**Hand-over after customer visit: middleweight combat robot**

The customer is a team entering the US middleweight class. They want a radio-controlled combat robot with two crushing claws, to close on an opponent, keep hold of it and push it around the arena. They need one machine, so the yearly volume is 1.

What they asked for:

- Ready to fight, it weighs no more than the class limit of 54.4 kg (120 lb).
- It travels in their crate, 1,500 x 900 x 300 mm inside, with the claws in any position.
- The open claws take in an opponent 550 mm wide.
- Each claw closes with 600 N m over its whole travel, and goes from open to shut within 15 s.
- A claw that runs into something hard survives 900 N m.
- The grip holds if the current fails. A jammed claw can then be opened by hand.
- It drives at 2 m/s or more, and pushes a gripped opponent of 54.4 kg, even one that brakes on rubber tyres.
- The arena floor is steel plate, with seams that stand up to 5 mm proud.
- Blows of 20 g do not shift the batteries.
- Event rules: one pull by hand, from outside and without tools, cuts the power to all drives. A lamp shows that the robot is live. Everything stops when the radio signal is lost.
- A damaged wheel or claw drive is exchanged between bouts, in 30 minutes.

Money: about 3,500 dollars for material and bought parts. Their own hours are free.

The maker is a small machine shop, two people working evenings. It cannot harden steel or cut gears.

# The design

## What the squeeze asks for

A claw that takes in a 550 mm opponent has to be long. Mine measures 559 mm from pivot to tip, so 600 N m gives 600 / 0.559 = 1.07 kN at the point. The 900 N m shock sets the strength of everything behind the claw.

The pivots stand 90 mm apart. Each claw swings 33 degrees, from tips 627 mm apart to tips 6 mm apart. Fully open, the pair is 800 mm wide, which the 900 mm crate allows.

## A screw that keeps hold

Compressed air is the quick way to shut a claw. For 3.5 kN at 10 bar it needs a 67 mm cylinder, but trapped air gives like a spring and leaks away, and this grip must last. A worm wheel on the pivot itself would hold, but with the pivots 90 mm apart two side by side can be no more than 90 mm across, and their teeth would carry 600 / 0.045 = 13 kN.

So each claw gets a horn, with a screw actuator pushing 224 mm from the pivot. The effective lever is shortest when shut, 199 mm.

- **Force:** a 63 mm brushed motor gives 0.34 N m. Through a 32:1 worm set at 0.6 efficiency, and a Tr16 x 4 screw at 0.35, that is 2π x 0.35 x 6.5 / 0.004 = 3.6 kN. I rate it at 3.5 kN.
- **Speed:** 4,800 / 32 = 150 rpm, or 10 mm/s. The 124 mm stroke takes 12.4 s.
- **Holding:** a screw less than half efficient does not run back.
- **Release:** a 4 mm hexagon in the motor's rear shaft end winds the claw open by hand.

The shock puts 900 / 0.199 = 4.5 kN into the actuator. The rod end is rated at 14 kN. Even if the screw's 11.5 mm core ran the full 461 mm from pin to pin, it would buckle only at 8.4 kN. A 3200 double-row bearing takes the screw's thrust both ways, and a 608 takes the worm's 325 N.

The rear eye sits in a fork that swivels in a post, and the front end is a ball, so the claw's swing does not bend the screw. The fork's 16 mm stem bends: 4.5 kN x 32 mm to the middle of its upper bush, over 400 mm³, is 360 MPa. It is therefore 42CrMo4.

## Batteries in one file

Four 12 V 7 Ah lead batteries stand end to end on a central spine. Two abreast would shorten the robot, but would move each tyre out by 32 mm. The tyres' outer faces would then stand at 268 mm from the middle, across the actuators' line at 260 mm. The crate has length to spare, so the single file wins.

Lithium would save several kilograms. The money aim decides for lead.

## One claw plate for both hands

The claws are 8 mm wear plate of 450 HB, bought hard because the shop cannot harden. They are laser-cut and bevelled on both faces, so one plate serves either side. The plate is hard to tap. It has plain holes only, and a milled C45 bracket is bolted through it, holding the rod end's bolt from above while the plate holds it from below.

A 16 mm steel sleeve carries each claw between a nose block and a cap, both milled from 7075, so it is held at both ends. With the shock at a tip, the pivot load is about 4.8 kN, or 4,800 / (16 x 8) = 38 MPa on the bronze bush. The actuator pushes 16 mm above the middle of the plate and tilts it. Bronze thrust washers and an acetal pad on the front bar take that tilt.

## A frame pulled from both ends

The actuators push rearward on their anchors while the pivots pull the front bar forward. At the anchor the push acts 75 mm above the middle of the side rail: 4.5 kN x 75 mm = 340 N m. It also acts 86 mm outboard, which adds 390 N m sideways. The rail is 40 x 30 x 3 tube, stiff both ways, with a section modulus of about 3,100 mm³ for the first. A 40 mm wide flat bar of the same weight has about a fifth of that.

Rails, front bar, rear tube, folded spine and laser-cut plates are welded in a jig. The posts are reamed afterwards, because welding would distort finished bores.

## Two driven wheels, and what they cannot push

Between spine and tyre there are 160 mm. A 77 mm motor lying across would use 122 of them and leave too little for a 20:1 reducer and its bearings. A worm gearbox turns the corner, and the motor lies beside the batteries.

The motor gives 0.63 N m x 20 x 0.72 = 9 N m at 190 rpm, which is 2.5 m/s on 254 mm wheels. At the 40 A limit it gives 28 N m, or 220 N at each tyre. The worm's thrust is then 930 N, on a 6001 bearing. For a landing on one wheel at three times the robot's weight, the 20 mm axle sees 1.55 kN x 76 mm / 785 mm³ = 150 MPa at its outer bearing.

The front slides on two polyethylene skids. Four wheels would put all the weight on rubber, but two more wheels weigh 2.2 kg before axles, and I have 1.9 kg left. The skids stand close behind the front bar, which leaves more weight on the tyres.

## A hundred amps and one loop to pull

Two wheels at 40 A and two claws at 10 A make 100 A. That sets two strings of two batteries, each battery with a 50 A fuse on its plus terminal. Both strings meet in one plug with a cable loop, at the tail. Pulling it cuts all drives. A lamp sits in the tail guard.

Bought speed controllers drive the wheels. A small board drives each claw, and limit switches act on it directly. Leads are clipped to rails and spine; the left actuator's switch lead hangs in an open loop.

## Making one

Nothing repeats enough to pay for a mould or die. Housings are milled from block, with the worm's bore made first, while it still lies in solid metal. Covers, hubs and pins are turned, the pins from pre-hardened bar. Worm sets come from stock, their worms hardened and ground, with only their shaft ends and bores machined to suit.

## Building it and mending it

The order is frame, skids, claws with nose cap, batteries under their hoops, then fuses and leads. Actuators, gearboxes and control gear follow, and the power plug goes in last.

An actuator lifts out with its fork after the claw bracket's bolts, the circlip under the post and the leads are off. A wheel cannot slide off in place, because the actuator's anchor stands outboard of the tyre. The guard behind, the motor's leads and four M8 bolts come off, and the whole gearbox lifts up and back.

## Against the hand-over note

- **Mass:** 52.5 kg on estimate, without the magnets and spring buffers; to be weighed with them.
- **Crate:** met, 1,360 x 800 x 254 mm at the worst claw positions.
- **Opening:** met, 627 mm.
- **Closing moment:** 697 N m before friction at the weakest point, shut. It is met if the two assumed efficiencies hold and guide and pins lose less than 14%; to be tested.
- **Closing time:** met, 12.4 s.
- **900 N m shock:** to be tested. There is no buffer. I estimate that a tip reaches 900 N m against a wall at only 0.6 m/s, so the driver must not ram with the tips. Closing on a rigid body, the motor's run-on may reach 1,200 N m, which leaves little reserve. Neither is settled by care at the controls: a spring buffer in the actuator, not in the model yet, must be sized for both before release.
- **Grip without current, release by hand:** met; the grip under blows is to be tested. Winding a shut claw fully open takes 31 x 32 = 992 turns of the key.
- **Speed:** met, 2.5 m/s.
- **Pushing:** missed for a braked opponent. The tyres carry an estimated 60% of the weight, about 310 N, against some 530 N on the opponent's. One that slides or rolls can be pushed. As the floor is steel, magnets under the frame near the axle, which the model still lacks, must be added before release and load the tyres with more than another 530 - 310 = 220 N, to cover the skids' drag too. Still open are their gap over the seams, whether the motors' 2 x 220 = 440 N then suffices (only below a tyre friction of 440 / 530 = 0.83, less the skids' drag; above it the drives need a higher ratio or stronger motors), and whether the event admits magnets.
- **Seams:** met without the magnets, with an 8 mm lead-in on the skids.
- **Batteries at 20 g:** to be tested. First the play of (68 - 65) / 2 = 1.5 mm on either side in the spine must be packed, the soft sponge behind and under the batteries replaced by firm packing, and the hoops worked out for 2.5 kg x 20 g = 490 N each.
- **Power cut, lamp:** met. About 60 N on the loop parts the plug that feeds all drives and the lamp.
- **Radio loss:** to be tested, as the claw boards are my own.
- **30-minute exchange:** to be tested; the wheel is the slow one.
- **Cost:** not costed; material and bought parts must be priced against the 3,500 dollars before ordering. Lead batteries, brushed motors, stock worm sets and the common claw plate serve it.

There is no armour, and 1.9 kg is all that is left for it, the magnets and the spring buffers together. Whether the team will fight with tyres and batteries so exposed is still to be asked.

design.py (build123d, millimetres) builds the pieces and their assembly, and ends with product, the parts list, where each made piece names the folder of its shop programs. Its other words: bodies: what moves as one, the first standing still; joins: how the copies of a body hold; joints: a tree, each at 0 in the pose drawn; loops: pins that close a linkage; couples: gears, screws, belts and cables; followers: pushed along until they touch; rolls: how it runs on the floor; cables: drawn only; order: each copy with the way it comes from, and how far; show: about six seconds of the product at work; along: threaded on before the wire is fixed; yearly: how many are made in a year; spec: the ratings, loads, sizes and flows of such a product; drives: what moves each axis; tools: tool points with their payload. Part 1 of 4:

FILE: design.py
"""Middleweight combat robot: two sickle claws on screw actuators, two worm-driven wheels, four batteries on a spine."""

import math

from build123d import *

# x runs to the right, y to the rear, z up; the origin lies on the floor under the middle of the front bar.

LEFT, RIGHT = -1, 1
SIDES = (LEFT, RIGHT)
UP = (Align.CENTER, Align.CENTER, Align.MIN)
DOWN = (Align.CENTER, Align.CENTER, Align.MAX)
PITCH = {2: 0.4, 3: 0.5, 4: 0.7, 5: 0.8, 6: 1, 8: 1.25, 10: 1.5}  # ISO metric coarse
CORE = {2: 1.6, 3: 2.5, 4: 3.3, 5: 4.2, 6: 5, 8: 6.8, 10: 8.5}  # tap drills
CLEAR = {3: 3.4, 4: 4.5, 5: 5.5, 6: 6.6, 8: 9, 10: 11}  # clearance holes
LEAD_IN = 0.5  # chamfer of bores and shaft ends
RUN = 0.04  # play of a running or locating fit, off the shaft
PRESS = 0.05  # interference of a pressed bush
SINTER_PRESS = 0.04  # a sintered bush is sold so much over size (s7)
SEAT = 0.01  # interference of a ball bearing on its journal (k5)
PINCH = 0.02  # grip of a push-on contact
BEARING_EDGE = 0.3
SINK = 2.24  # countersink of an ISO 10642 head, in screw diameters


def ring(count, diameter, start=0):
    """Evenly spaced points on a pitch circle."""
    turns = [math.radians(start + 360 * k / count) for k in range(count)]
    return [(diameter / 2 * math.cos(t), diameter / 2 * math.sin(t)) for t in turns]


# ---- Batteries
BATTERY_W, BATTERY_L, BATTERY_H = 65, 151, 94
BATTERY_COUNT, BATTERY_FRONT, BATTERY_LID = 4, 30, 12
END_PAD_H, END_PAD_T, END_PAD_SQUEEZED = 80, 5, 3.5  # a sponge behind each battery takes up the tolerance of its length
BATTERY_PITCH = BATTERY_L + END_PAD_SQUEEZED
BATTERY_YS = [BATTERY_FRONT + BATTERY_L / 2 + BATTERY_PITCH * k for k in range(BATTERY_COUNT)]
TERMINAL_X, TERMINAL_Y = 22, 60  # from the middle of the top; plus lies on the right
TERMINAL_D, TERMINAL_H, TERMINAL_ROOT, TERMINAL_THREAD = 12, 4, 7, 9  # M5 screw terminals
TONGUE_D, TONGUE_T, TONGUE_NECK, TONGUE_HOLE, CRIMP_RISE = 10, 1, 6, 5.3, 2.5  # of lugs and fuses
LUG_L, LUG_BARREL, FUSE_L, FUSE_W, FUSE_H = 26, 7.5, 34, 12, 9
BOOT_D, BOOT_H, BOOT_CROWN, BOOT_GRIP = 17, 10, 2, 0.4  # a rubber boot covers each terminal with its screw

# ---- Rod end
ROD_END_D = 10  # bore in the ball (H7)
ROD_END_TH = 10  # thread
ROD_END_PITCH = 1.5  # thread pitch
ROD_END_B = 14  # ball width
ROD_END_C = 10.5  # eye width
ROD_END_HEAD = 28  # eye diameter
ROD_END_BALL = 19.05  # ball diameter
ROD_END_H = 48  # ball's centre to the end of the stud
ROD_END_TL = 29  # thread length

# ---- Limit switch
SWITCH_HX = -8.6  # lever's hinge along x
SWITCH_HY = 7.6  # lever's hinge above the mounting holes
SWITCH_REACH = 16  # lever's length from its hinge
SWITCH_LIFT = 12.5  # lever's slope at rest
SWITCH_WIDE = 3.6  # lever width
SWITCH_ROLLER = 4.8  # roller diameter, 0 for a plain lever
SWITCH_RISE = 3.4  # roller's axis above the lever
SWITCH_L = 19.8  # case length
SWITCH_H = 10.2  # case height
SWITCH_T = 6.4  # case thickness
SWITCH_BELOW = 2.9  # mounting holes above the case's foot
SWITCH_PITCH = 9.5  # between the mounting holes
SWITCH_HOLE = 2.35  # mounting hole
SWITCH_PX = -2.5  # plunger from the middle, along x
SWITCH_PD = 2  # plunger diameter
SWITCH_TX = [-8, 0.8, 8]  # terminals along x
SWITCH_TERM_W = 3.2  # terminal width
SWITCH_TERM_L = 6.4  # terminal length
SWITCH_TERM_T = 0.5  # terminal thickness
SWITCH_EYE = 1.6  # hole in the terminal, 0 for none

# ---- Power lamp
LAMP_D = 12  # barrel's thread
LAMP_HEAD = 14  # bezel diameter
LAMP_HEADH = 2  # bezel height
LAMP_LENS = 8  # lens diameter
LAMP_DOME = 1.5  # lens stands above the bezel by
LAMP_BARREL = 24  # barrel length behind the bezel
LAMP_AF = 15  # nut across flats
LAMP_NUT = 2.5  # nut thickness
LAMP_PANEL = 2  # panel thickness that the nut is drawn for
LAMP_WIRE = 1.5  # lead diameter, over the insulation
LAMP_TAIL = 15  # straight length of the leads

# ---- Welded frame
TUBE_W, TUBE_H, TUBE_WALL, TUBE_R = 40, 30, 3, 5  # the side bars are tubes, to bear the actuators' reaction
UNDERSIDE = 25  # the frame stands on skids
DECK = UNDERSIDE + TUBE_H
BAR_L, BAR_W, BAR_T = 520, 40, 15
BAR_LAP = BAR_W / 2  # the spine is notched, and reaches under the front bar to its middle
RAIL_X = 174
RAIL_LAP = 12  # the rails likewise
RAIL_FRONT, RAIL_END = BAR_W / 2 - RAIL_LAP, BATTERY_FRONT + BATTERY_COUNT * BATTERY_PITCH
RAIL_L, RAIL_Y = RAIL_END - RAIL_FRONT, (RAIL_FRONT + RAIL_END) / 2
REAR_Y = RAIL_END + TUBE_W / 2  # rear tube
REAR_TUBE_L = 408
RAIL_CLIP_Y = 385  # cable clip's screw
PIVOT_X = 45
BOSS_D, BOSS_WELD, WELD_GAP = 24, 2, 0.2  # tapped bosses in the rails
SKID_Y, SKID_D, SKID_RECESS_D, SKID_RECESS, SKID_HOLE = 54, 60, 18, 13.1, 13  # close behind the front bar, to leave weight on the tyres
SKID_RAMP, SKID_RAMP_H = 25, 8  # degrees and height of the lead-in all round, for seams in the floor
SKID_SLEEVE_L = 12  # longer than the skid's web, so that the screw clamps steel
SPINE_T, SPINE_R, SPINE_INSIDE = 4, 4, 68
SPINE_W = SPINE_INSIDE + 2 * SPINE_T
SPINE_SCREW_Z = 42
PAD_W, PAD_L, PAD_T, PAD_SQUEEZED = 58, 610, 8, 6  # the sponge presses the batteries up against their hoops
BATTERY_TOP = UNDERSIDE + PAD_SQUEEZED + BATTERY_H
HOOP_W, HOOP_T, HOOP_R, HOOP_FOOT, HOOP_SCREW_PITCH = 25, 2, 3, 35, 14  # one over the middle of each battery, two screws a leg
HOOP_SCREW_YS = [y + e * HOOP_SCREW_PITCH / 2 for y in BATTERY_YS for e in SIDES]
SPINE_CLIP_YS = {LEFT: [340, 600], RIGHT: [470, 600]}

# ---- Claws, in the right claw's plan about its pivot: each edge is a start, a heading and the ends of its tangent arcs
CLAW_T = 8
CLAW_TIP, CLAW_SPUR, CLAW_HORN = (229, -510), (124, -228), (207, 30)
CLAW_EDGES = [
    (CLAW_SPUR, 47, [(235, -233), (269, -299), (275, -411), CLAW_TIP]),
    (CLAW_SPUR, 89, [(124, -182), (86, -107), (6, -60), (-22, -24), (-10, 27), (48, 39), (127, -19), (172, -62), (216, -37), CLAW_HORN]),
    (CLAW_HORN, -25, [(241, -11), (265, -117), (303, -224), (325, -374), CLAW_TIP]),
]
BEVEL_DEEP, BEVEL_ANGLE = 2.5, 30  # on both faces, so that one plate serves either side
BEVEL_WIDE = BEVEL_DEEP / math.tan(math.radians(BEVEL_ANGLE))
WINDOW_BEVEL_DEEP = 1.2
WINDOW_BEVEL_WIDE = WINDOW_BEVEL_DEEP / math.tan(math.radians(BEVEL_ANGLE))
ROW_CENTRE, ROW_R, ROW_START, ROW_STEP, ROW_COUNT, ROW_D = (20, -355), 283, 32, 7, 6, 20
CLAW_WINDOWS = [((68, -26), 50), ((126, -82), 48), ((201, -136), 82)] + [
    ((ROW_CENTRE[0] + ROW_R * math.cos(t), ROW_CENTRE[1] + ROW_R * math.sin(t)), ROW_D)
    for t in (math.radians(ROW_START - ROW_STEP * k) for k in range(ROW_COUNT))
]
CLAW_PIN = (224, -4)  # the actuator's bolt
CLAW_OPEN, CLAW_SHUT = -4.5, 28.5  # degrees, where the limit switches stop them; shut, the tips stand 6 apart
CLAW_POSE = {LEFT: -2, RIGHT: 2}

# ---- Nose and claw hinges
PIVOT_D, BUSH_D, SLEEVE_BORE, SLEEVE_SEAT = 16, 20, 10.5, 3
PIVOT_PLAY = 0.08  # enough that the thrust washers take the claw's tilt, and not the bush's edges
THRUST_D, THRUST_T, CLAW_FLOAT = 36, 2, 0.2
CAP_SHIM = 0.5  # shims under the cap set the float, whatever the plate measures
NOSE_W, NOSE_T, NOSE_R = 128, 8, 12
PEDESTAL_W, PEDESTAL_FRONT, PEDESTAL_R, PEDESTAL_SCREW_Y, PEDESTAL_THREAD = 22, -2, 5, 10, 12
CLAW_Z = DECK + NOSE_T + THRUST_T + CLAW_T / 2
PEDESTAL_H = 2 * THRUST_T + CLAW_T + CLAW_FLOAT - CAP_SHIM
CAP_Z, CAP_T = DECK + NOSE_T + PEDESTAL_H + CAP_SHIM, 6  # the cap's ears carry the pivots in double shear
WALL_W, WALL_T, WALL_H, WALL_R = 64, 8, 34, 3  # the batteries' front stop
CAP_NECK_R = 6
SLIDE_X, SLIDE_L, SLIDE_W, SLIDE_R, SLIDE_EDGE, SLIDE_GAP = 104, 72, 36, 6, 1, 0.1  # a pad on the front bar takes each claw's tilt
SLIDE_T = NOSE_T + THRUST_T - SLIDE_GAP
SLIDE_SCREWS, SLIDE_RECESS_D, SLIDE_RECESS = [-22, 22], 10, 4.5

# ---- Claw bracket
SPACER_H, SPACER_FOOT, SPACER_TOP, SPACER_LAND, SPACER_BORE = 5, 18, 13, 2, 10.2
EYE_Z = CLAW_Z + CLAW_T / 2 + SPACER_H + ROD_END_B / 2
BRACKET_HEADING, BRACKET_W, BRACKET_R = -78, 20, 4.5  # along the horn, from the actuator's bolt
BRACKET_MOUTH, BRACKET_LIP, BRACKET_FOOT = 2 * SPACER_H + ROD_END_B, 6, 8
BRACKET_THROAT, BRACKET_CREST, BRACKET_KNEE, BRACKET_END = 17, 22, 28, 63
BRACKET_SCREWS = [40, 55]
CLAW_SCREWS = [(CLAW_PIN[0] + s * math.cos(math.radians(BRACKET_HEADING)), CLAW_PIN[1] + s * math.sin(math.radians(BRACKET_HEADING))) for s in BRACKET_SCREWS]

# ---- Actuator anchors
ANCHOR_X, ANCHOR_Y, ANCHOR_Z = 260, 349, 115
ANCHOR_T, ANCHOR_R, ANCHOR_FRONT, ANCHOR_BACK, ANCHOR_INNER, ANCHOR_CORNER = 12, 25, 255, 345, 160, 8
POST_D, POST_TOP, POST_L = 32, 88, 44
STEM_D, SWIVEL_BUSH_D, SWIVEL_BUSH_L, SWIVEL_FLANGE_D, SWIVEL_FLANGE_T = 16, 22, 16, 28, 3
FORK_D, FORK_FLATS, FORK_SLOT, FORK_TOP, FORK_FLOOR, FORK_FLAT_FOOT, FORK_CHAMFER = 32, 28, 14.2, 14, -15, -12, 2
FORK_FOOT = POST_TOP + SWIVEL_FLANGE_T - ANCHOR_Z
STEM_GROOVE = FORK_FOOT - POST_L - 2 * SWIVEL_FLANGE_T - 0.1
STEM_END = STEM_GROOVE - 4
PIN_D, PIN_HEAD_D, PIN_HEAD_T, PIN_GRIP, PIN_L = 12, 18, 3, FORK_FLATS + 0.2, 32
CIRCLIPS = {8: (7.6, 0.8, 3.2, 1.5), 12: (11.5, 1, 3.3, 1.8), 16: (15.2, 1, 3.7, 2.2), 20: (19, 1.2, 4, 2.6)}  # DIN 471: groove, thickness, lug, back
BORE_CIRCLIPS = {28: (29.4, 1.2), 30: (31.4, 1.2)}  # DIN 472: groove, thickness
CIRCLIP_PLAY = 0.1

# ---- Worm sets: axial module, starts, teeth, worm's pitch diameter, wheel's face and outside diameter
# They are stock sets that run in grease: hardened and ground worm shafts, in throated wheels of tin bronze that touch them along a line.
PRESSURE_ANGLE, BACKLASH = 20, 0.08  # the backlash comes off the worm and off the wheel
# Each worm has two bearings in its own housing: a ball bearing, held both ways, takes the thrust, and the far end floats in a bush.
JOURNAL_D, WORM_BUSH_D, WORM_BUSH_L, BUSH_GAP = 8, 12, 12, 1
# An Oldham disc between the tangs of worm and motor passes the torque alone.
DISC_D, DISC_L, DISC_GAP, TANG_T, TANG_L, TANG_PLAY, GROOVE_LAND = 16, 11, 0.4, 4, 4, 0.1, 1.5


class WormSet:
    def __init__(self, module, starts, teeth, worm_d, face, wheel_outside):
        self.module, self.teeth, self.worm_d, self.face, self.wheel_outside = module, teeth, worm_d, face, wheel_outside
        self.pitch, self.wheel_d, self.ratio = math.pi * module, teeth * module, teeth / starts
        self.lead, self.centres = starts * self.pitch, (worm_d + self.wheel_d) / 2
        self.worm_tip, self.worm_root = worm_d + 2 * module, worm_d - 2.5 * module
        self.groove_floor = self.pitch / 2 + BACKLASH - 2.5 * module * math.tan(math.radians(PRESSURE_ANGLE))


CLAW_GEARS = WormSet(1.25, 1, 32, 14, 12, 43.5)
DRIVE_GEARS = WormSet(1.5, 2, 40, 20, 16, 64)


class Worm:
    """Sizes along a worm's axis, from the mesh toward its motor."""

    def __init__(self, gears, thread, neck_d, neck, bearing, motor_shaft):
        self.gears, self.thread, self.neck_d, self.neck, self.bearing, self.motor_shaft = gears, thread, neck_d, neck, bearing, motor_shaft
        self.seat_mouth = neck[0] - BUSH_GAP
        self.journal = (self.seat_mouth - WORM_BUSH_L, neck[0])
        self.seat_floor = self.journal[0] - BUSH_GAP
        self.shaft, self.bearing_d, bearing_w = bearing
        self.shoulder, self.groove = neck[1], neck[1] + bearing_w
        self.tang = self.groove + CIRCLIPS[self.shaft][1] + CIRCLIP_PLAY + GROOVE_LAND
        self.disc = self.tang + DISC_GAP
        self.motor_tang = self.disc + DISC_L + DISC_GAP


CLAW_WORM = Worm(CLAW_GEARS, thread=9, neck_d=10, neck=(-14, 17.5), bearing=(8, 22, 7), motor_shaft=8)  # 608 bearing
DRIVE_WORM = Worm(DRIVE_GEARS, thread=12, neck_d=15, neck=(-21, 21), bearing=(12, 28, 8), motor_shaft=10)  # 6001 bearing

# ---- Actuator: z runs from the rear pin toward the claw, y toward the motor
ACTUATOR_ROLL = {LEFT: 0, RIGHT: 60}  # the left motor stands upright, the right one leans inward
EYE_D, EYE_W, EYE_FLATS_END = 26, 14, 19
COVER_D, COVER_Z, COVER_SPIGOT = 62, 22, 4
COVER_SCREWS = ring(6, 53, 30)
HOUSING_REAR, MESH_Z, HOUSING_SHOULDER, SOCKET_FLOOR, HOUSING_FRONT = 28, 54, 80, 86, 110
HOUSING_X, HOUSING_Y = (-39, 41), (-31, 33)
HOUSING_R, HOUSING_CORNER_R, EAR_T, EAR_R = 22, 10, 10, 6.5
WHEEL_POCKET_D, WHEEL_POCKET_END, WALL_BORE = 45, 63, 24
COVER_SPIGOT_D = WHEEL_POCKET_D - 0.2  # it only leads the cover in: the countersunk screws centre it
THRUST_BORE, THRUST_OD, THRUST_W, THRUST_Z = 10, 30, 14, 67  # 3200 bearing
THRUST_GROOVE_D, THRUST_CLIP_T = BORE_CIRCLIPS[THRUST_OD]
CLAW_WORM_BORE = 19
CLAW_MOTOR_D, CLAW_MOTOR_L, CLAW_MOTOR_SPIGOT_D, CLAW_MOTOR_SPIGOT, TIE_PITCH, TIE_RECESS = 63, 97, 25, 2, 50, 4
MOTOR_COLLAR_T, MOTOR_COLLAR_BORE = 8, 18.5  # its spigot holds the worm's bearing down
CLAW_MOTOR_FACE = HOUSING_Y[1] + MOTOR_COLLAR_T
RELEASE_KEY, RELEASE_DEEP = 4, 6  # a hexagon key in the motor's rear shaft end winds a claw open without power
COVER_THREAD = 7.5
OUTER_W, OUTER_H, OUTER_WALL, OUTER_R, OUTER_X, OUTER_END = 50, 35, 2, 6, -7.5, 290
SEAM_X, SEAM_W, SEAM_DEEP = 6, 2, 0.5  # the line along the tube
SOCKET_PLAY, SOCKET_WALL, SOCKET_SCREW_Z, TUBE_PIN_HOLE = 0.15, 6, 98, 4.1  # the screws' tips pin the tube
FRONT_CAP_T, FRONT_CAP_LAP, FRONT_CAP_CHAMFER, FRONT_CAP_SPIGOT, FRONT_CAP_SCREW = 10, 2, 1, 14, (-21, 283)
WIPER_D, WIPER_T, WIPER_LIP_D, WIPER_LIP, ROD_PLAY = 33, 5, 31.6, 1.5, 0.2  # the wiper snaps in behind a lip
SCREW_D, SCREW_LEAD, SCREW_TAIL, SCREW_THREAD_END, SCREW_TIP = 16, 4, 34, 252, 273.5  # Tr16 x 4 with an M8 thread at each end
WASHER_T, SHOULDER_SHORT = 1.6, 0.4  # each end nut clamps its hub or bush before it meets the shoulder
CLAW_WHEEL_BACK, CLAW_WHEEL_HUB_D, CLAW_WHEEL_NOSE_D, CLAW_WHEEL_NOSE = 48, 22, 16, 2
CLAW_KEY, CLAW_KEY_Z = (3, 16, 1.8, 1.4), 57.5  # DIN 6885: width, length, depth in the shaft and in the hub
STOP_D, STOP_L = 19.6, 8  # should a switch fail, the nut meets this bush 2 further on, or its guide the housing
ROD_D, ROD_BORE, ROD_L, ROD_THREAD, ROD_PITCH, ROD_THREAD_L, ROD_CORE_L = 25, 20, 202, 22, 1.5, 28, 33
PLUG_HEAD, PLUG_L, PLUG_RELIEF_D, PLUG_RELIEF = 4, 25, 19.5, 3
JAM_NUT_T, ROD_END_SPARE = 5, 3  # the spare thread sets the claw's angle either way
NUT_AF, NUT_R, NUT_HEAD, NUT_L, NUT_PLAY = 24, 4, 10, 38, 0.1
GUIDE_L, GUIDE_PLAY, GUIDE_BACK, GUIDE_R = 16, 0.2, -14.5, 4.5
ARM_END, ARM_UNDER, ARM_RAMP, ARM_RISE = -26, 10.1, 5, 3.3  # the arm that trips the switches
NUT_TO_EYE = GUIDE_L + ROD_L + PLUG_HEAD + JAM_NUT_T + ROD_END_SPARE + ROD_END_H - ROD_END_TL
STRIP_T, STRIP_W, STRIP_Z, STRIP_SCREWS = 4, 20, (88, 230), [135, 180]
STRIP_HOLE = 3.1  # close holes locate the switches; the rod end sets where the claw then stops
STRIP_X = OUTER_X - OUTER_W / 2 + OUTER_WALL
SWITCH_Y, SWITCH_ZS, SWITCH_TRAVEL = -4, (100.5, 215), 12
GROMMET_Z, GROMMET_HOLE, GROMMET_BORE, GROMMET_LIP = 262, 8, 5, 2

# ---- Wheel drives, about the axle in the plane of the worm
DRIVE_X, AXLE_Y, TYRE_D, WHEEL_X = 115, 468, 254, 217
AXLE_Z = TYRE_D / 2
SHELF_T, SHELF_X, SHELF_END, SHELF_R = 6, (70, 186), REAR_Y + 16, 6
CASE_W, CASE_FRONT, CASE_R, CASE_CHIN, CASE_STEP, CASE_EDGE = 76, -46, 42, -78, -32, 4
CASE_FOOT = DECK + SHELF_T - AXLE_Z
SHELF_FRONT = AXLE_Y + CASE_STEP + 1
CASE_BORE, CASE_WORM_BORE = 65, 24
CASE_BOLTS, CASE_BOLT_THREAD = [(x, y) for x in (-22, 22) for y in (-18, 28)], 17
SIDE_SCREWS, SIDE_THREAD = ring(4, 75, 45), 9
SIDE_COVER_T, SIDE_SPIGOT_END, SEAL_D, SEAL_W = 5, 20, 35, 7
AXLE_D, AXLE_BEARING_D, AXLE_BEARING_W, COLLAR_D = 20, 42, 12, 26  # 6004 bearings
PLATE_T, PLATE_TOP, PLATE_R = 8, 38, 5
PANEL_W, PANEL_H, PANEL_Z, PANEL_R, PANEL_DEEP, PANEL_RIB = 22, 22, 13, 4, 3, 5  # two sunk panels with a rib between them, above the motor
PLATE_SCREWS, PLATE_THREAD = [(x, z) for x in (-31, 31) for z in (-72.5, 31)], 10
DRIVE_MOTOR_D, DRIVE_MOTOR_L, DRIVE_MOTOR_SPIGOT_D, DRIVE_MOTOR_SPIGOT = 77, 118, 32, 10
DRIVE_TIE_PITCH = 44  # the heads of the motor's own tie bolts
DRIVE_MOTOR_SCREWS = ring(4, 56, 45)
DRIVE_MOTOR_FACE = PLATE_T - CASE_FRONT
DRIVE_WHEEL_HUB_D, DRIVE_WHEEL_BACK = 36, -14
DRIVE_KEY, DRIVE_KEY_Z, HUB_KEY = (6, 20, 3.5, 2.8), -3, (6, 25, 3.5, 2.8)  # DIN 6885
HUB_Z, HUB_L, HUB_D, HUB_FLANGE_D, HUB_FLANGE_T = 88, 30, 36, 64, 10
HUB_SCREWS = ring(4, 50, 45)
END_FLOAT = 0.1  # at each bearing, and at the hub: the end screw clamps the axle, not the circlip
AXLE_END, AXLE_THREAD, AXLE_CHAMFER = HUB_Z + HUB_L + END_FLOAT, 20, 1
AXLE_SEAT_END = SIDE_SPIGOT_END + AXLE_BEARING_W + 1
AXLE_BACK = -SIDE_SPIGOT_END - AXLE_BEARING_W
TYRE_W, TYRE_SHOULDER, TREAD_COUNT, TREAD_W, TREAD_DEEP = 38, 12, 36, 6, 3
RIM_D, RIM_BED_D, RIM_W, RIM_WALL, RIM_DISC_D, RIM_DISC_T, RIM_RIBS = 208, 196, 38, 3, 72, 8, 8

# ---- Control gear: it is mounted behind the gearboxes and the batteries
GUARD_T, GUARD_R = 2, 3
GUARD_X, GUARD_YS, GUARD_INSIDE, GUARD_H, GUARD_SCREW_X, GUARD_SCREW_INSET = sum(SHELF_X) / 2, (522, 668), 84, 52, 52.5, 15
GUARD_W = SHELF_X[1] - SHELF_X[0]
BOARD_W, BOARD_L, BOARD_T, BOARD_Y, BOARD_LIFT = 76, 70, 1.6, 562, 6
BOARD_HOLES = [(x, y) for x in (-33.5, 33.5) for y in (-30.5, 30.5)]
ESC_W, ESC_L, ESC_H, ESC_EAR, ESC_Y = 70, 56, 26, 4, 636
ESC_SCREWS = [(-30, 0), (30, 0)]
ESC_POST_X, ESC_POST_Y, ESC_TERMINAL_H = 10, 23, 4  # supply at the rear, motor at the front
BOARD_SOCKETS = {"supply": (-31, -2), "motor": (1, -28), "switches": (0, 23), "radio": (0, 31)}
SOCKET_H = 9
TRIMMER_AT, TRIMMER_HOLE = (-31, 15.5), 9  # the current limit is set through the guard
# The tail tray stands on the rear tube, clear of the floor when the nose is lifted; its steel cheeks reach past the link's plug, and its rear wall as far as the loop.
TRAY_T, TRAY_R, TRAY_W, TRAY_TOP, TRAY_YS, TRAY_CORNER = 3, 3, 100, 98, (RAIL_END + 6, 794), 5
TRAY_FLOOR, TRAY_WALL_W, TRAY_BACK = DECK + TRAY_T, 41, TRAY_YS[1] + TRAY_R + TRAY_T
PORT_AT, PORT_HOLE, PORT_BORE, PORT_LIP = (720, 81), 20, 15, 1  # a grommet in each cheek
RECEIVER, RECEIVER_AT = (42, 28, 14), (-22, 779)
BUS_AT, BUS_SIZE, BUS_EAR, BUS_SCREWS = (-22, 730), (44, 64, 12), 4, [(12, -24), (-12, 2)]
BUS_STUDS, STUD_TOP = {"plus": (-11, -22), "minus": (9, -4)}, 10
BRANCH_XS, BRANCH_Y, BLADE_SIZE, BLADE_SUNK, OUTLET_Y, OUTLET_H = {LEFT: -12, RIGHT: 0, "lamp": 12}, 16, (4, 11, 16), 8, 27, 3
BUS_BAR_Z, BUS_BAR_T, BUS_BAR_W, BUS_RISER_X, OUTLET_D = 5, 2, 3, -4, 6  # moulded in: it leads from the plus stud to the fuses
LINK_AT, LINK_SIZE, LINK_SCREW_X, LINK_POLE_X, LINK_LAP = (25, 716), (37, 48, 16), 9.5, 8, 15
LINK_CABLE_D, LINK_LOOP_R, LINK_LOOP_LEG = 8, 14, 9  # the loop takes a finger
TAIL_GUARD_TOP, TAIL_GUARD_FOOT, TAIL_GUARD_SCREW_Z = TRAY_TOP + GUARD_R, 84, 91
TAIL_GUARD_TABS = [(TRAY_YS[0], 700), (740, 762)]  # behind them it leaves the link's loop free for the hand
TAIL_GUARD_SCREW_YS = [sum(tab) / 2 for tab in TAIL_GUARD_TABS]
TAIL_GUARD_SLOT = (28, 678, 14)  # for the last battery's lead: its end and width
LAMP_AT = (0, 684)
CLIP_D, CLIP_T, CLIP_W, CLIP_REACH = 12, 1.3, 10, 14
TAIL_SCREWS = [(BUS_AT[0] + x, BUS_AT[1] + y) for x, y in BUS_SCREWS]
LINK_SCREWS = [(LINK_AT[0] + s * LINK_SCREW_X, LINK_AT[1]) for s in SIDES]
SPINE_SCREWS = [(s, m, y) for s in SIDES for m, ys in ((4, HOOP_SCREW_YS), (3, SPINE_CLIP_YS[s])) for y in ys]  # side, thread, place
GUARD_TRIMMER = (TRIMMER_AT[0], BOARD_Y + TRIMMER_AT[1] - sum(GUARD_YS) / 2)
GUARD_SCREWS = [(s * GUARD_SCREW_X, e * ((GUARD_YS[1] - GUARD_YS[0]) / 2 - GUARD_SCREW_INSET)) for s in SIDES for e in SIDES]
SHELF_BOLTS = [(DRIVE_X + x, AXLE_Y + y) for x, y in CASE_BOLTS]
SHELF_M3 = [(GUARD_X + x, BOARD_Y + y) for x, y in BOARD_HOLES]
SHELF_M4 = [(GUARD_X + x, sum(GUARD_YS) / 2 + y) for x, y in GUARD_SCREWS] + [(GUARD_X + x, ESC_Y + y) for x, y in ESC_SCREWS]


# ======== Features that many pieces share
def barrel(d, z0, z1, mode=Mode.ADD):
    """A round step on the z axis."""
    with Locations((0, 0, z0)):
        Cylinder(d / 2, z1 - z0, align=UP, mode=mode)


def bore(d, z0, z1):
    barrel(d, z0, z1, Mode.SUBTRACT)


def drilled(d, depth, points, out=(0, 0, 1)):
    """Holes that start at the points, in a face that looks along out."""
    with Locations(*[Plane(p, z_dir=out) for p in points]):
        Cylinder(d / 2, depth, align=DOWN, mode=Mode.SUBTRACT)


def core_depth(m, thread):
    return thread + 3 * PITCH[m]


def tapped(m, thread, points, out=(0, 0, 1)):
    """Blind tapped holes, drilled three pitches deeper than their thread."""
    drilled(m, thread, points, out)
    drilled(CORE[m], core_depth(m, thread), points, out)


def countersunk(m, depth, points, out):
    drilled(CLEAR[m], depth, points, out)
    with Locations(*[Plane(p, z_dir=out) for p in points]):
        Cone(m / 2, SINK * m / 2, (SINK - 1) * m / 2, align=DOWN, mode=Mode.SUBTRACT)


def rims(piece, *places):
    """The circular edges about z with these diameters and heights."""
    circles = piece.edges().filter_by(GeomType.CIRCLE)
    return [e for e in circles for d, z in places if abs(2 * e.radius - d) < 0.005 and (e.arc_center - Vector(0, 0, z)).length < 0.005]


def circlip_groove(d, z0):
    """DIN 471 groove in a shaft, from z0 upward."""
    groove, thick = CIRCLIPS[d][:2]
    bore(d + 1, z0, z0 + thick + CIRCLIP_PLAY)
    barrel(groove, z0, z0 + thick + CIRCLIP_PLAY)


def key_seat(key, d, z):
    """Closed keyway in a shaft, facing +x."""
    with Locations(Plane((d / 2 - key[2], 0, z), x_dir=(0, 0, 1), z_dir=(1, 0, 0))):
        Box(key[1] - key[0], key[0], d, align=UP, mode=Mode.SUBTRACT)
        with GridLocations(key[1] - key[0], 0, 2, 1):
            Cylinder(key[0] / 2, d, align=UP, mode=Mode.SUBTRACT)


def keyway(key, d):
    """Keyway through a hub, facing +x."""
    Box(d / 2 + key[3], key[0], 400, align=(Align.MIN, Align.CENTER, Align.CENTER), mode=Mode.SUBTRACT)


def box_section(w, h, wall, r, plane):
    with BuildSketch(plane) as section:
        RectangleRounded(w, h, r)
        RectangleRounded(w - 2 * wall, h - 2 * wall, r - wall, mode=Mode.SUBTRACT)
    return section.sketch


def folded(points, thick, radius, plane):
    """Section of a bent strip, from the corners of its middle line."""
    with BuildSketch(plane) as section:
        with BuildLine():
            middle = FilletPolyline(*points, radius=radius + thick / 2)
            offset(middle, thick / 2, kind=Kind.INTERSECTION)
        make_face()
        for end, before in ((points[0], points[1]), (points[-1], points[-2])):
            with Locations(Location(end, math.degrees(math.atan2(end[1] - before[1], end[0] - before[0])))):
                Rectangle(thick, 2 * thick, align=(Align.MIN, Align.CENTER), mode=Mode.SUBTRACT)
    return section.sketch


def half_section(*points):
    """Radius and height pairs, to be turned about z."""
    with BuildSketch(Plane.XZ) as section:
        with BuildLine():
            Polyline(*points, close=True)
        make_face()
    return section.sketch


# ======== Frame
def make_front_bar():
    with BuildPart() as bar:
        Box(BAR_L, BAR_W, BAR_T, align=DOWN)
        drilled(10, BAR_T, [(s * PIVOT_X, 0, 0) for s in SIDES])  # tapped after welding
        drilled(5, BAR_T, [(s * (SLIDE_X + x), 0, 0) for s in SIDES for x in SLIDE_SCREWS])
    return bar.part


def make_rear_tube():
    with BuildPart() as tube:
        extrude(box_section(TUBE_W, TUBE_H, TUBE_WALL, TUBE_R, Plane.YZ), REAR_TUBE_L / 2, both=True)
    return tube.part


RAIL_CLIP_ALONG, SKID_ALONG = RAIL_CLIP_Y - RAIL_Y, SKID_Y - RAIL_Y


def make_side_rail():
    with BuildPart() as rail:
        extrude(box_section(TUBE_W, TUBE_H, TUBE_WALL, TUBE_R, Plane.YZ), RAIL_L / 2, both=True)
        with Locations((-RAIL_L / 2, 0, TUBE_H / 2)):
            Box(2 * RAIL_LAP, TUBE_W, BAR_T, align=DOWN, mode=Mode.SUBTRACT)  # the end stays open under the bar, and vents the rail
        drilled(3, TUBE_WALL, [(RAIL_CLIP_ALONG, 0, TUBE_H / 2)])
        drilled(BOSS_D, TUBE_WALL, [(SKID_ALONG, 0, -TUBE_H / 2)], (0, 0, -1))
    return rail.part


def make_skid_boss():
    with BuildPart() as boss:
        barrel(BOSS_D - WELD_GAP, 0, TUBE_H - TUBE_WALL)
        chamfer(boss.edges().filter_by(GeomType.CIRCLE), BOSS_WELD)  # groove for the weld, which is ground flush
        bore(10, 0, TUBE_H - TUBE_WALL)
    return boss.part


def make_spine():
    wing, floor = (SPINE_W - SPINE_T) / 2, UNDERSIDE - SPINE_T / 2
    with BuildPart() as spine:
        extrude(folded([(-wing, DECK), (-wing, floor), (wing, floor), (wing, DECK)], SPINE_T, SPINE_R, Plane.XZ), RAIL_END, dir=(0, 1, 0))
        with Locations((0, 0, DECK)):
            Box(SPINE_W, 2 * BAR_LAP, BAR_T, align=DOWN, mode=Mode.SUBTRACT)
        for s, m, y in SPINE_SCREWS:
            drilled(m, SPINE_T, [(s * SPINE_W / 2, y, SPINE_SCREW_Z)], (s, 0, 0))
    return spine.part


def make_tail_tray():
    (front, rear), cheek, floor, wall = TRAY_YS, (TRAY_W - TRAY_T) / 2, DECK + TRAY_T / 2, TRAY_BACK - TRAY_T / 2
    with BuildPart() as tray:
        extrude(folded([(-cheek, TRAY_TOP), (-cheek, floor), (cheek, floor), (cheek, TRAY_TOP)], TRAY_T, TRAY_R, Plane.XZ.offset(-front)), rear - front, dir=(0, 1, 0))
        fillet(tray.edges().filter_by(Axis.X).group_by(Axis.Z)[-1], TRAY_CORNER)
        extrude(folded([(rear - TRAY_T, floor), (wall, floor), (wall, TRAY_TOP)], TRAY_T, TRAY_R, Plane.YZ), TRAY_WALL_W, dir=(-1, 0, 0))  # behind the live studs
        drilled(PORT_HOLE, TRAY_W, [(TRAY_W / 2, *PORT_AT)], (1, 0, 0))
        drilled(4, TRAY_W, [(TRAY_W / 2, y, TAIL_GUARD_SCREW_Z) for y in TAIL_GUARD_SCREW_YS], (1, 0, 0))
        drilled(4, TRAY_T, [(*p, TRAY_FLOOR) for p in TAIL_SCREWS])
        drilled(3, TRAY_T, [(*p, TRAY_FLOOR) for p in LINK_SCREWS])
    return tray.part


def make_drive_shelf():
    with BuildPart() as shelf:
        with BuildSketch():
            with Locations((GUARD_X, (SHELF_FRONT + SHELF_END) / 2)):
                RectangleRounded(GUARD_W, SHELF_END - SHELF_FRONT, SHELF_R)
            for d, points in ((CLEAR[8], SHELF_BOLTS), (4, SHELF_M4), (3, SHELF_M3)):
                with Locations(*points):
                    Circle(d / 2, mode=Mode.SUBTRACT)
        extrude(amount=SHELF_T / 2, both=True)
    return shelf.part


def make_anchor_plate():
    post = Vector(ANCHOR_X, ANCHOR_Y)
    toe = Vector(2 * RAIL_X - ANCHOR_INNER, ANCHOR_FRONT)
    touch = (post - toe).normalized().rotate(Axis.Z, -90 - math.degrees(math.asin(ANCHOR_R / (post - toe).length))) * ANCHOR_R
    with BuildPart() as plate:
        with BuildSketch() as plan:
            Polygon((ANCHOR_INNER, ANCHOR_FRONT), toe, post + touch, (ANCHOR_X, ANCHOR_BACK), (ANCHOR_INNER, ANCHOR_BACK), align=None)
            with Locations(post):
                Circle(ANCHOR_R)
            fillet(plan.vertices().filter_by(lambda v: v.X < ANCHOR_X), ANCHOR_CORNER)
            with Locations(post):
                Circle(POST_D / 2 + WELD_GAP, mode=Mode.SUBTRACT)
        extrude(amount=ANCHOR_T / 2, both=True)
    return plate.part


def make_anchor_post():
    with BuildPart() as post:
        barrel(POST_D, -POST_L, 0)
        bore(SWIVEL_BUSH_D, -POST_L, 0)  # H7, reamed after welding
        chamfer(post.edges().filter_by(GeomType.CIRCLE), LEAD_IN)
    return post.part


def make_skid():
    with BuildPart() as skid:
        barrel(SKID_D, 0, UNDERSIDE)
        chamfer(rims(skid, (SKID_D, 0)), SKID_RAMP_H / math.tan(math.radians(SKID_RAMP)), SKID_RAMP_H, reference=skid.faces().sort_by(Axis.Z)[0])
        bore(SKID_HOLE, 0, UNDERSIDE)
        bore(SKID_RECESS_D, 0, SKID_RECESS)
    return skid.part


def make_battery_pad():
    with BuildPart() as pad:
        Box(PAD_W, PAD_L, PAD_T, align=UP)
    return pad.part


def make_end_pad():
    with BuildPart() as pad:
        Box(PAD_W, END_PAD_H, END_PAD_T, align=UP)
    return pad.part


def make_battery_hoop():
    leg, top = (SPINE_W + HOOP_T) / 2, BATTERY_TOP + HOOP_T / 2
    with BuildPart() as hoop:
        extrude(folded([(-leg, HOOP_FOOT), (-leg, top), (leg, top), (leg, HOOP_FOOT)], HOOP_T, HOOP_R, Plane.XZ), HOOP_W / 2, both=True)
        drilled(CLEAR[4], 2 * SPINE_W, [(SPINE_W, e * HOOP_SCREW_PITCH / 2, SPINE_SCREW_Z) for e in SIDES], (1, 0, 0))
    return hoop.part


# ======== Nose and claws
def make_nose_block():
    with BuildPart() as block:
        with BuildSketch():
            with Locations((0, (BATTERY_FRONT - BAR_W / 2) / 2)):
                RectangleRounded(NOSE_W, BATTERY_FRONT + BAR_W / 2, NOSE_R)
        extrude(amount=NOSE_T)
        with BuildSketch(Plane.XY.offset(NOSE_T)):
            with Locations((0, (BATTERY_FRONT + PEDESTAL_FRONT) / 2)):
                RectangleRounded(PEDESTAL_W, BATTERY_FRONT - PEDESTAL_FRONT, PEDESTAL_R)
        extrude(amount=PEDESTAL_H)
        drilled(CLEAR[10], NOSE_T, [(s * PIVOT_X, 0, NOSE_T) for s in SIDES])
        drilled(PIVOT_D, SLEEVE_SEAT, [(s * PIVOT_X, 0, NOSE_T) for s in SIDES])
        tapped(6, PEDESTAL_THREAD, [(0, PEDESTAL_SCREW_Y, NOSE_T + PEDESTAL_H)])
    return block.part


def make_nose_cap():
    with BuildPart() as cap:
        with BuildSketch() as plan:
            SlotCenterToCenter(2 * PIVOT_X, THRUST_D)
            with Locations((0, BATTERY_FRONT / 2)):
                Rectangle(WALL_W, BATTERY_FRONT)
            fillet(plan.vertices().filter_by(lambda v: abs(v.X) < PIVOT_X - 1 and v.Y < BATTERY_FRONT - 1), CAP_NECK_R)
            fillet(plan.vertices().group_by(Axis.Y)[-1], WALL_R)
        extrude(amount=CAP_T)
        with BuildSketch():
            with Locations((0, BATTERY_FRONT - WALL_T / 2)):
                RectangleRounded(WALL_W, WALL_T, WALL_R)
        extrude(amount=WALL_H)
        drilled(CLEAR[10], CAP_T, [(s * PIVOT_X, 0, CAP_T) for s in SIDES])
        drilled(PIVOT_D, SLEEVE_SEAT, [(s * PIVOT_X, 0, 0) for s in SIDES], (0, 0, -1))
        drilled(CLEAR[6], CAP_T, [(0, PEDESTAL_SCREW_Y, CAP_T)])
    return cap.part


def make_pivot_sleeve():
    with BuildPart() as sleeve:
        barrel(PIVOT_D - PIVOT_PLAY, 0, PEDESTAL_H + 2 * SLEEVE_SEAT)
        chamfer(sleeve.edges().filter_by(GeomType.CIRCLE), LEAD_IN)
        bore(SLEEVE_BORE, 0, PEDESTAL_H + 2 * SLEEVE_SEAT)
    return sleeve.part


def make_claw_bush():
    with BuildPart() as bush:
        barrel(BUSH_D + PRESS, -CLAW_T / 2, CLAW_T / 2)
        chamfer(bush.edges().filter_by(GeomType.CIRCLE), LEAD_IN)
        bore(PIVOT_D, -CLAW_T / 2, CLAW_T / 2)  # H7; a hand reamer brings it back to size after pressing
    return bush.part


THRUST_WASHER_BORE = PIVOT_D + 0.2


def make_thrust_washer():
    with BuildPart() as washer:
        barrel(THRUST_D, 0, THRUST_T)
        bore(THRUST_WASHER_BORE, 0, THRUST_T)
    return washer.part


def make_slide_pad():
    screws = [(x, 0, SLIDE_T) for x in SLIDE_SCREWS]
    with BuildPart() as pad:
        with BuildSketch():
            RectangleRounded(SLIDE_L, SLIDE_W, SLIDE_R)
        extrude(amount=SLIDE_T)
        chamfer(pad.faces().sort_by(Axis.Z)[-1].edges(), SLIDE_EDGE)
        drilled(CLEAR[5], SLIDE_T, screws)
        drilled(SLIDE_RECESS_D, SLIDE_RECESS, screws)
    return pad.part


def claw_outline():
    with BuildSketch(Plane.XY.offset(-CLAW_T / 2)) as outline:
        with BuildLine():
            for start, heading, ends in CLAW_EDGES:
                way = Vector(1, 0).rotate(Axis.Z, heading)
                for end in ends:
                    way, start = TangentArc(start, end, tangent=way) % 1, end
        make_face()
    return outline.sketch


def make_claw():
    with BuildPart() as claw:
        extrude(claw_outline(), CLAW_T, dir=(0, 0, 1))
        for end in (0, -1):
            face = claw.faces().filter_by(GeomType.PLANE).sort_by(Axis.Z)[end]
            chamfer(face.edges(), BEVEL_WIDE, BEVEL_DEEP, reference=face)
        for centre, d in CLAW_WINDOWS:
            r, wide, land = d / 2, d / 2 + WINDOW_BEVEL_WIDE, CLAW_T / 2 - WINDOW_BEVEL_DEEP
            window = half_section((0, -CLAW_T / 2), (wide, -CLAW_T / 2), (r, -land), (r, land), (wide, CLAW_T / 2), (0, CLAW_T / 2))
            revolve(Pos(centre) * window, Axis((*centre, 0), (0, 0, 1)), mode=Mode.SUBTRACT)
        bore(BUSH_D, -CLAW_T / 2, CLAW_T / 2)  # H7
        drilled(SPACER_BORE, CLAW_T, [(*CLAW_PIN, CLAW_T / 2)])
        drilled(CLEAR[6], CLAW_T, [(*p, CLAW_T / 2) for p in CLAW_SCREWS])
    return claw.part


def bracket_side():
    top = BRACKET_MOUTH + BRACKET_LIP
    with BuildSketch(Plane.XZ) as side:
        Polygon((BRACKET_THROAT, 0), (BRACKET_END, 0), (BRACKET_END, BRACKET_FOOT), (BRACKET_KNEE, BRACKET_FOOT), (BRACKET_CREST, top),
                (-BRACKET_W / 2, top), (-BRACKET_W / 2, BRACKET_MOUTH), (BRACKET_THROAT, BRACKET_MOUTH), align=None)
        fillet(side.vertices().filter_by(lambda v: v.Y > 0 and 0 < v.X < BRACKET_END), BRACKET_R)
    return side.sketch


def make_claw_bracket():
    with BuildPart() as bracket:
        extrude(bracket_side(), BRACKET_W / 2, both=True)
        with BuildSketch():
            Circle(BRACKET_W / 2)
            Rectangle(BRACKET_END, BRACKET_W, align=(Align.MIN, Align.CENTER))
        extrude(amount=BRACKET_MOUTH + BRACKET_LIP, mode=Mode.INTERSECT)
        drilled(SPACER_BORE, BRACKET_LIP, [(0, 0, BRACKET_MOUTH + BRACKET_LIP)])
        drilled(CLEAR[6], BRACKET_FOOT, [(x, 0, BRACKET_FOOT) for x in BRACKET_SCREWS])
    return bracket.part


def make_eye_spacer():
    with BuildPart() as spacer:
        revolve(half_section((0, 0), (SPACER_FOOT / 2, 0), (SPACER_FOOT / 2, SPACER_LAND), (SPACER_TOP / 2, SPACER_H), (0, SPACER_H)))
        bore(SPACER_BORE, 0, SPACER_H)
    return spacer.part


# ======== Worm sets
def gap_section(gears, z):
    """What a right-hand worm on +x sweeps out of its wheel, at z from the middle of the face."""
    crest, slope = gears.worm_tip / 2 + gears.module / 4, math.tan(math.radians(PRESSURE_ANGLE))
    root, rim = gears.centres - math.sqrt(crest ** 2 - z ** 2), gears.wheel_outside / 2 + 0.2

    def flank(hand, radius):
        engaged, turns = math.acos(min(root / radius, 1)), []
        for angle in (engaged * k / 50 for k in range(-50, 51)):
            inward = gears.centres - radius * math.cos(angle)
            thread = gears.lead * math.atan2(z, inward) / (2 * math.pi)
            half = (gears.pitch / 2 + BACKLASH) / 2 - (math.hypot(inward, z) - gears.worm_d / 2) * slope
            turns.append(angle + (thread + hand * half - radius * math.sin(angle)) / (gears.wheel_d / 2))
        turn = max(turns) if hand > 0 else min(turns)
        return radius * math.cos(turn), radius * math.sin(turn)

    flanks = [[flank(hand, root + (rim - root) * share) for share in (0, 0.15, 0.4, 0.7, 1)] for hand in SIDES]
    with BuildSketch(Plane.XY.offset(z)) as section:
        with BuildLine():
            Spline(*flanks[0])
            Line(flanks[0][-1], flanks[1][-1])
            Spline(*reversed(flanks[1]))
            Line(flanks[1][0], flanks[0][0])
        make_face()
    return section.sketch


def toothed_rim(gears):
    """The throat wraps round the worm; a gap faces +x."""
    with BuildPart() as gap:
        loft([gap_section(gears, (gears.face + 0.2) * k / 6) for k in range(-3, 4)])
    with BuildPart() as rim:
        Cylinder(gears.wheel_outside / 2, gears.face)
        Torus(gears.centres, gears.worm_d / 2 - gears.module, mode=Mode.SUBTRACT)
        with PolarLocations(0, gears.teeth):
            add(gap.part, mode=Mode.SUBTRACT)
    return rim.part


def worm_groove(gears):
    """One turn of a right-hand groove that starts on +x."""
    root, rim = gears.worm_root / 2, gears.worm_tip / 2 + 0.2
    floor = gears.groove_floor / 2
    mouth = floor + (rim - root) * math.tan(math.radians(PRESSURE_ANGLE))
    with BuildPart() as groove:
        sweep(half_section((root, -floor), (rim, -mouth), (rim, mouth), (root, floor)), Edge.make_helix(gears.lead, gears.lead, gears.worm_d / 2), is_frenet=True)
    return groove.part


def tang(d, z0, turn):
    """Two flats on a shaft's end, from z0 upward."""
    with Locations(Location((0, 0, z0), (0, 0, turn))):
        with GridLocations(0, TANG_T - TANG_PLAY + d, 1, 2):
            Box(d + 1, d, TANG_L, align=UP, mode=Mode.SUBTRACT)


def worm(size):
    """A thread faces +y at the mesh."""
    gears, end = size.gears, size.tang + TANG_L
    first = gears.pitch / 2 - gears.lead / 4
    with BuildPart() as piece:
        barrel(JOURNAL_D - RUN, *size.journal)
        barrel(size.neck_d, *size.neck)
        barrel(gears.worm_tip, -size.thread, size.thread)
        barrel(size.shaft + SEAT, size.shoulder, end)  # k5
        chamfer(rims(piece, (gears.worm_tip, -size.thread), (gears.worm_tip, size.thread)), gears.module)
        chamfer(rims(piece, (JOURNAL_D - RUN, size.journal[0]), (size.shaft + SEAT, end)), LEAD_IN)
        circlip_groove(size.shaft, size.groove)
        tang(size.shaft, size.tang, 0)
        groove = worm_groove(gears)
        for k in range(-math.ceil((size.thread + gears.lead) / gears.pitch) - 1, math.ceil(size.thread / gears.pitch) + 1):
            if -size.thread - gears.lead - gears.pitch / 2 < first + k * gears.pitch < size.thread + gears.pitch / 2:
                with Locations((0, 0, first + k * gears.pitch)):
                    add(groove, mode=Mode.SUBTRACT)
    return piece.part


def make_coupling_disc():
    with BuildPart() as disc:
        barrel(DISC_D, 0, DISC_L)
        chamfer(disc.edges().filter_by(GeomType.CIRCLE), LEAD_IN)
        Box(DISC_D + 1, TANG_T, TANG_L, align=UP, mode=Mode.SUBTRACT)
        with Locations((0, 0, DISC_L)):
            Box(TANG_T, DISC_D + 1, TANG_L, align=DOWN, mode=Mode.SUBTRACT)
    return disc.part


def make_claw_worm():
    return worm(CLAW_WORM)


def make_drive_worm():
    return worm(DRIVE_WORM)


def make_claw_worm_wheel():
    nose = THRUST_Z - MESH_Z
    with BuildPart() as wheel:
        add(toothed_rim(CLAW_GEARS))
        barrel(CLAW_WHEEL_HUB_D, 0, nose - CLAW_WHEEL_NOSE)
        barrel(CLAW_WHEEL_NOSE_D, 0, nose)  # bears on the inner ring alone
        bore(THRUST_BORE, -CLAW_GEARS.face / 2, nose)  # H7
        keyway(CLAW_KEY, THRUST_BORE)
    return wheel.part


def make_drive_worm_wheel():
    with BuildPart() as wheel:
        add(toothed_rim(DRIVE_GEARS))
        barrel(DRIVE_WHEEL_HUB_D, DRIVE_WHEEL_BACK, 0)
        bore(AXLE_D, DRIVE_WHEEL_BACK, DRIVE_GEARS.face / 2)  # H7
        chamfer(rims(wheel, (DRIVE_WHEEL_HUB_D, DRIVE_WHEEL_BACK), (AXLE_D, DRIVE_GEARS.face / 2)), LEAD_IN)
        keyway(DRIVE_KEY, AXLE_D)
    return wheel.part


# ======== Actuator
def make_swivel_fork():
    with BuildPart() as fork:
        barrel(FORK_D, FORK_FOOT, FORK_TOP)
        barrel(STEM_D - RUN, STEM_END, FORK_FOOT)
        chamfer(rims(fork, (FORK_D, FORK_TOP)), FORK_CHAMFER)
        chamfer(rims(fork, (STEM_D - RUN, STEM_END)), LEAD_IN)
        circlip_groove(STEM_D, STEM_GROOVE - CIRCLIPS[STEM_D][1] - CIRCLIP_PLAY)
        with Locations((0, 0, FORK_FLOOR)):
            Box(FORK_SLOT, FORK_D, FORK_D, align=UP, mode=Mode.SUBTRACT)
        with Locations(*[(s * (FORK_FLATS + FORK_D) / 2, 0, FORK_FLAT_FOOT) for s in SIDES]):
            Box(FORK_D, FORK_D, FORK_D, align=UP, mode=Mode.SUBTRACT)
        drilled(PIN_D, FORK_D, [(FORK_D / 2, 0, 0)], (1, 0, 0))  # H7, through both cheeks in line
    return fork.part


def make_fork_pin():
    with BuildPart() as pin:
        barrel(PIN_HEAD_D, -PIN_HEAD_T, 0)
        barrel(PIN_D - RUN, 0, PIN_L)
        chamfer(rims(pin, (PIN_HEAD_D, -PIN_HEAD_T), (PIN_D - RUN, PIN_L)), LEAD_IN)
        circlip_groove(PIN_D, PIN_GRIP)
    return pin.part


def make_rear_cover():
    spigot_end = HOUSING_REAR + COVER_SPIGOT
    with BuildPart() as cover:
        Sphere(EYE_D / 2, arc_size2=0, align=DOWN)
        barrel(EYE_D, 0, COVER_Z)
        barrel(COVER_D, COVER_Z, HOUSING_REAR)
        barrel(COVER_SPIGOT_D, HOUSING_REAR, spigot_end)
        chamfer(rims(cover, (COVER_D, COVER_Z), (COVER_SPIGOT_D, spigot_end)), LEAD_IN)
        with Locations(*[(s * (EYE_W + EYE_D) / 2, 0, EYE_FLATS_END) for s in SIDES]):
            Box(EYE_D, EYE_D, 2 * EYE_D, align=DOWN, mode=Mode.SUBTRACT)
        drilled(PIN_D, EYE_D, [(EYE_D / 2, 0, 0)], (1, 0, 0))  # H7
        countersunk(3, HOUSING_REAR - COVER_Z, [(*p, COVER_Z) for p in COVER_SCREWS], (0, 0, -1))
    return cover.part


CLAW_WORM_X = CLAW_GEARS.centres
EAR_END = CLAW_WORM_X + CLAW_MOTOR_D / 2

SOCKET_BOSS_H = OUTER_H + 2 * (SOCKET_PLAY + SOCKET_WALL)
TIE_BOLTS = [(CLAW_WORM_X + s * TIE_PITCH / 2, HOUSING_Y[1], MESH_Z) for s in SIDES]


def housing_outline():
    (left, right), (bottom, top) = HOUSING_X, HOUSING_Y
    with BuildSketch(Plane.XY.offset(HOUSING_REAR)) as outline:
        Polygon((left, bottom), (right, bottom), (right, top - EAR_T), (EAR_END, top - EAR_T), (EAR_END, top), (left, top), align=None)
        fillet(outline.vertices().group_by(Axis.X)[0], HOUSING_R)
        fillet(outline.vertices().sort_by_distance((right, bottom))[0], HOUSING_CORNER_R)
        fillet(outline.vertices().sort_by_distance((right, top - EAR_T))[0], EAR_R)
    return outline.sketch


def tube_outline(grow, z):
    """The outer tube's section, grown or shrunk all round."""
    with BuildSketch(Plane.XY.offset(z)) as outline:
        with Locations((OUTER_X, 0)):
            RectangleRounded(OUTER_W + 2 * grow, OUTER_H + 2 * grow, OUTER_R + grow)
    return outline.sketch


def make_actuator_housing():
    top = HOUSING_Y[1]
    with BuildPart() as housing:
        extrude(housing_outline(), HOUSING_SHOULDER - HOUSING_REAR)
        with BuildSketch(Plane((CLAW_WORM_X, top, MESH_Z), x_dir=(1, 0, 0), z_dir=(0, -1, 0))):
            Rectangle(CLAW_MOTOR_D, CLAW_MOTOR_D, align=(Align.MIN, Align.CENTER))
            Circle(CLAW_MOTOR_D / 2, mode=Mode.SUBTRACT)
        extrude(amount=EAR_T + EAR_R, mode=Mode.SUBTRACT)  # the ear follows the motor
        extrude(tube_outline(SOCKET_PLAY + SOCKET_WALL, HOUSING_SHOULDER), HOUSING_FRONT - HOUSING_SHOULDER)
        extrude(tube_outline(SOCKET_PLAY, SOCKET_FLOOR), HOUSING_FRONT - SOCKET_FLOOR, mode=Mode.SUBTRACT)
        bore(WHEEL_POCKET_D, HOUSING_REAR, WHEEL_POCKET_END)
        bore(WALL_BORE, WHEEL_POCKET_END, THRUST_Z)
        bore(THRUST_OD, THRUST_Z, SOCKET_FLOOR)  # H7
        bore(THRUST_GROOVE_D, THRUST_Z + THRUST_W, THRUST_Z + THRUST_W + THRUST_CLIP_T + CIRCLIP_PLAY)
        chamfer(rims(housing, (WHEEL_POCKET_D, HOUSING_REAR), (THRUST_OD, SOCKET_FLOOR)), LEAD_IN)
        drilled(CLAW_WORM_BORE, top - CLAW_WORM.seat_mouth, [(CLAW_WORM_X, top, MESH_Z)], (0, 1, 0))
        drilled(WORM_BUSH_D, top - CLAW_WORM.seat_floor, [(CLAW_WORM_X, top, MESH_Z)], (0, 1, 0))  # H7
        drilled(CLAW_WORM.bearing_d, top - CLAW_WORM.shoulder, [(CLAW_WORM_X, top, MESH_Z)], (0, 1, 0))  # H7, in line with the bush
        chamfer(housing.edges().filter_by(GeomType.CIRCLE).filter_by(lambda e: (e.arc_center - Vector(CLAW_WORM_X, top, MESH_Z)).length < 0.01).sort_by(SortBy.RADIUS)[0], LEAD_IN)
        drilled(5, EAR_T + 2, TIE_BOLTS, (0, 1, 0))
        tapped(3, COVER_THREAD, [(*p, HOUSING_REAR) for p in COVER_SCREWS], (0, 0, -1))
        drilled(4, SOCKET_BOSS_H, [(OUTER_X, SOCKET_BOSS_H / 2, SOCKET_SCREW_Z)], (0, 1, 0))
    return housing.part


COLLAR_FOOT, COLLAR_REGISTER = CLAW_WORM.groove + END_FLOAT, CLAW_MOTOR_FACE - CLAW_MOTOR_SPIGOT - 1
COLLAR_HOLES = [(0, s * TIE_PITCH / 2, CLAW_MOTOR_FACE) for s in SIDES]


def make_motor_collar():
    """z runs along the worm, from its mesh."""
    with BuildPart() as collar:
        barrel(CLAW_MOTOR_D, HOUSING_Y[1], CLAW_MOTOR_FACE)
        barrel(CLAW_WORM.bearing_d - RUN, COLLAR_FOOT, HOUSING_Y[1])
        bore(MOTOR_COLLAR_BORE, COLLAR_FOOT, CLAW_MOTOR_FACE)
        bore(CLAW_MOTOR_SPIGOT_D, COLLAR_REGISTER, CLAW_MOTOR_FACE)  # H7
        chamfer(rims(collar, (CLAW_MOTOR_D, CLAW_MOTOR_FACE), (CLAW_MOTOR_SPIGOT_D, CLAW_MOTOR_FACE), (CLAW_WORM.bearing_d - RUN, COLLAR_FOOT)), LEAD_IN)
        drilled(CLEAR[5], MOTOR_COLLAR_T, COLLAR_HOLES)
    return collar.part


def make_outer_tube():
    side = OUTER_X - OUTER_W / 2
    with BuildPart() as tube:
        extrude(box_section(OUTER_W, OUTER_H, OUTER_WALL, OUTER_R, Plane((OUTER_X, 0, SOCKET_FLOOR))), OUTER_END - SOCKET_FLOOR)
        with Locations((SEAM_X, OUTER_H / 2, SOCKET_FLOOR)):
            Box(SEAM_W, 2 * SEAM_DEEP, OUTER_END - SOCKET_FLOOR, align=UP, mode=Mode.SUBTRACT)
        drilled(TUBE_PIN_HOLE, OUTER_H, [(OUTER_X, OUTER_H / 2, SOCKET_SCREW_Z)], (0, 1, 0))
        drilled(CLEAR[4], OUTER_H, [(FRONT_CAP_SCREW[0], OUTER_H / 2, FRONT_CAP_SCREW[1])], (0, 1, 0))
        drilled(STRIP_HOLE, OUTER_WALL, [(side, 0, z) for z in STRIP_SCREWS], (-1, 0, 0))
        drilled(GROMMET_HOLE, OUTER_WALL, [(side, 0, GROMMET_Z)], (-1, 0, 0))
    return tube.part


WIPER_Z = OUTER_END + FRONT_CAP_T - WIPER_LIP - WIPER_T


def make_front_cap():
    front = OUTER_END + FRONT_CAP_T
    with BuildPart() as cap:
        extrude(tube_outline(FRONT_CAP_LAP, OUTER_END), FRONT_CAP_T)
        chamfer(cap.faces().sort_by(Axis.Z)[-1].edges(), FRONT_CAP_CHAMFER)
        extrude(tube_outline(-OUTER_WALL - SOCKET_PLAY, OUTER_END), -FRONT_CAP_SPIGOT)
        bore(ROD_D + ROD_PLAY, OUTER_END - FRONT_CAP_SPIGOT, front)  # the rod runs in the acetal
        bore(WIPER_LIP_D, front - WIPER_LIP, front)
        bore(WIPER_D, WIPER_Z, front - WIPER_LIP)
        drilled(4, OUTER_H, [(FRONT_CAP_SCREW[0], OUTER_H / 2, FRONT_CAP_SCREW[1])], (0, 1, 0))
    return cap.part


SWITCH_SCREWS = [(SWITCH_Y, z + s * SWITCH_PITCH / 2) for z in SWITCH_ZS for s in SIDES]


def make_switch_strip():
    with BuildPart() as strip:
        with BuildSketch(Plane.YZ.offset(STRIP_X)):
            with Locations((0, sum(STRIP_Z) / 2)):
                RectangleRounded(STRIP_W, STRIP_Z[1] - STRIP_Z[0], 2)
            with Locations(*SWITCH_SCREWS):
                Circle(1, mode=Mode.SUBTRACT)
            with Locations(*[(0, z) for z in STRIP_SCREWS]):
                Circle(1.5, mode=Mode.SUBTRACT)
        extrude(amount=STRIP_T)
    return strip.part


GUIDE_HALF = OUTER_H / 2 - OUTER_WALL - GUIDE_PLAY


def arm_side():
    with BuildSketch(Plane.YZ.offset(ARM_END)) as side:
        Polygon((ARM_UNDER + ARM_RISE, 0), (GUIDE_HALF, 0), (GUIDE_HALF, GUIDE_L), (ARM_UNDER + ARM_RISE, GUIDE_L), (ARM_UNDER, GUIDE_L - ARM_RAMP), (ARM_UNDER, ARM_RAMP), align=None)
    return side.sketch
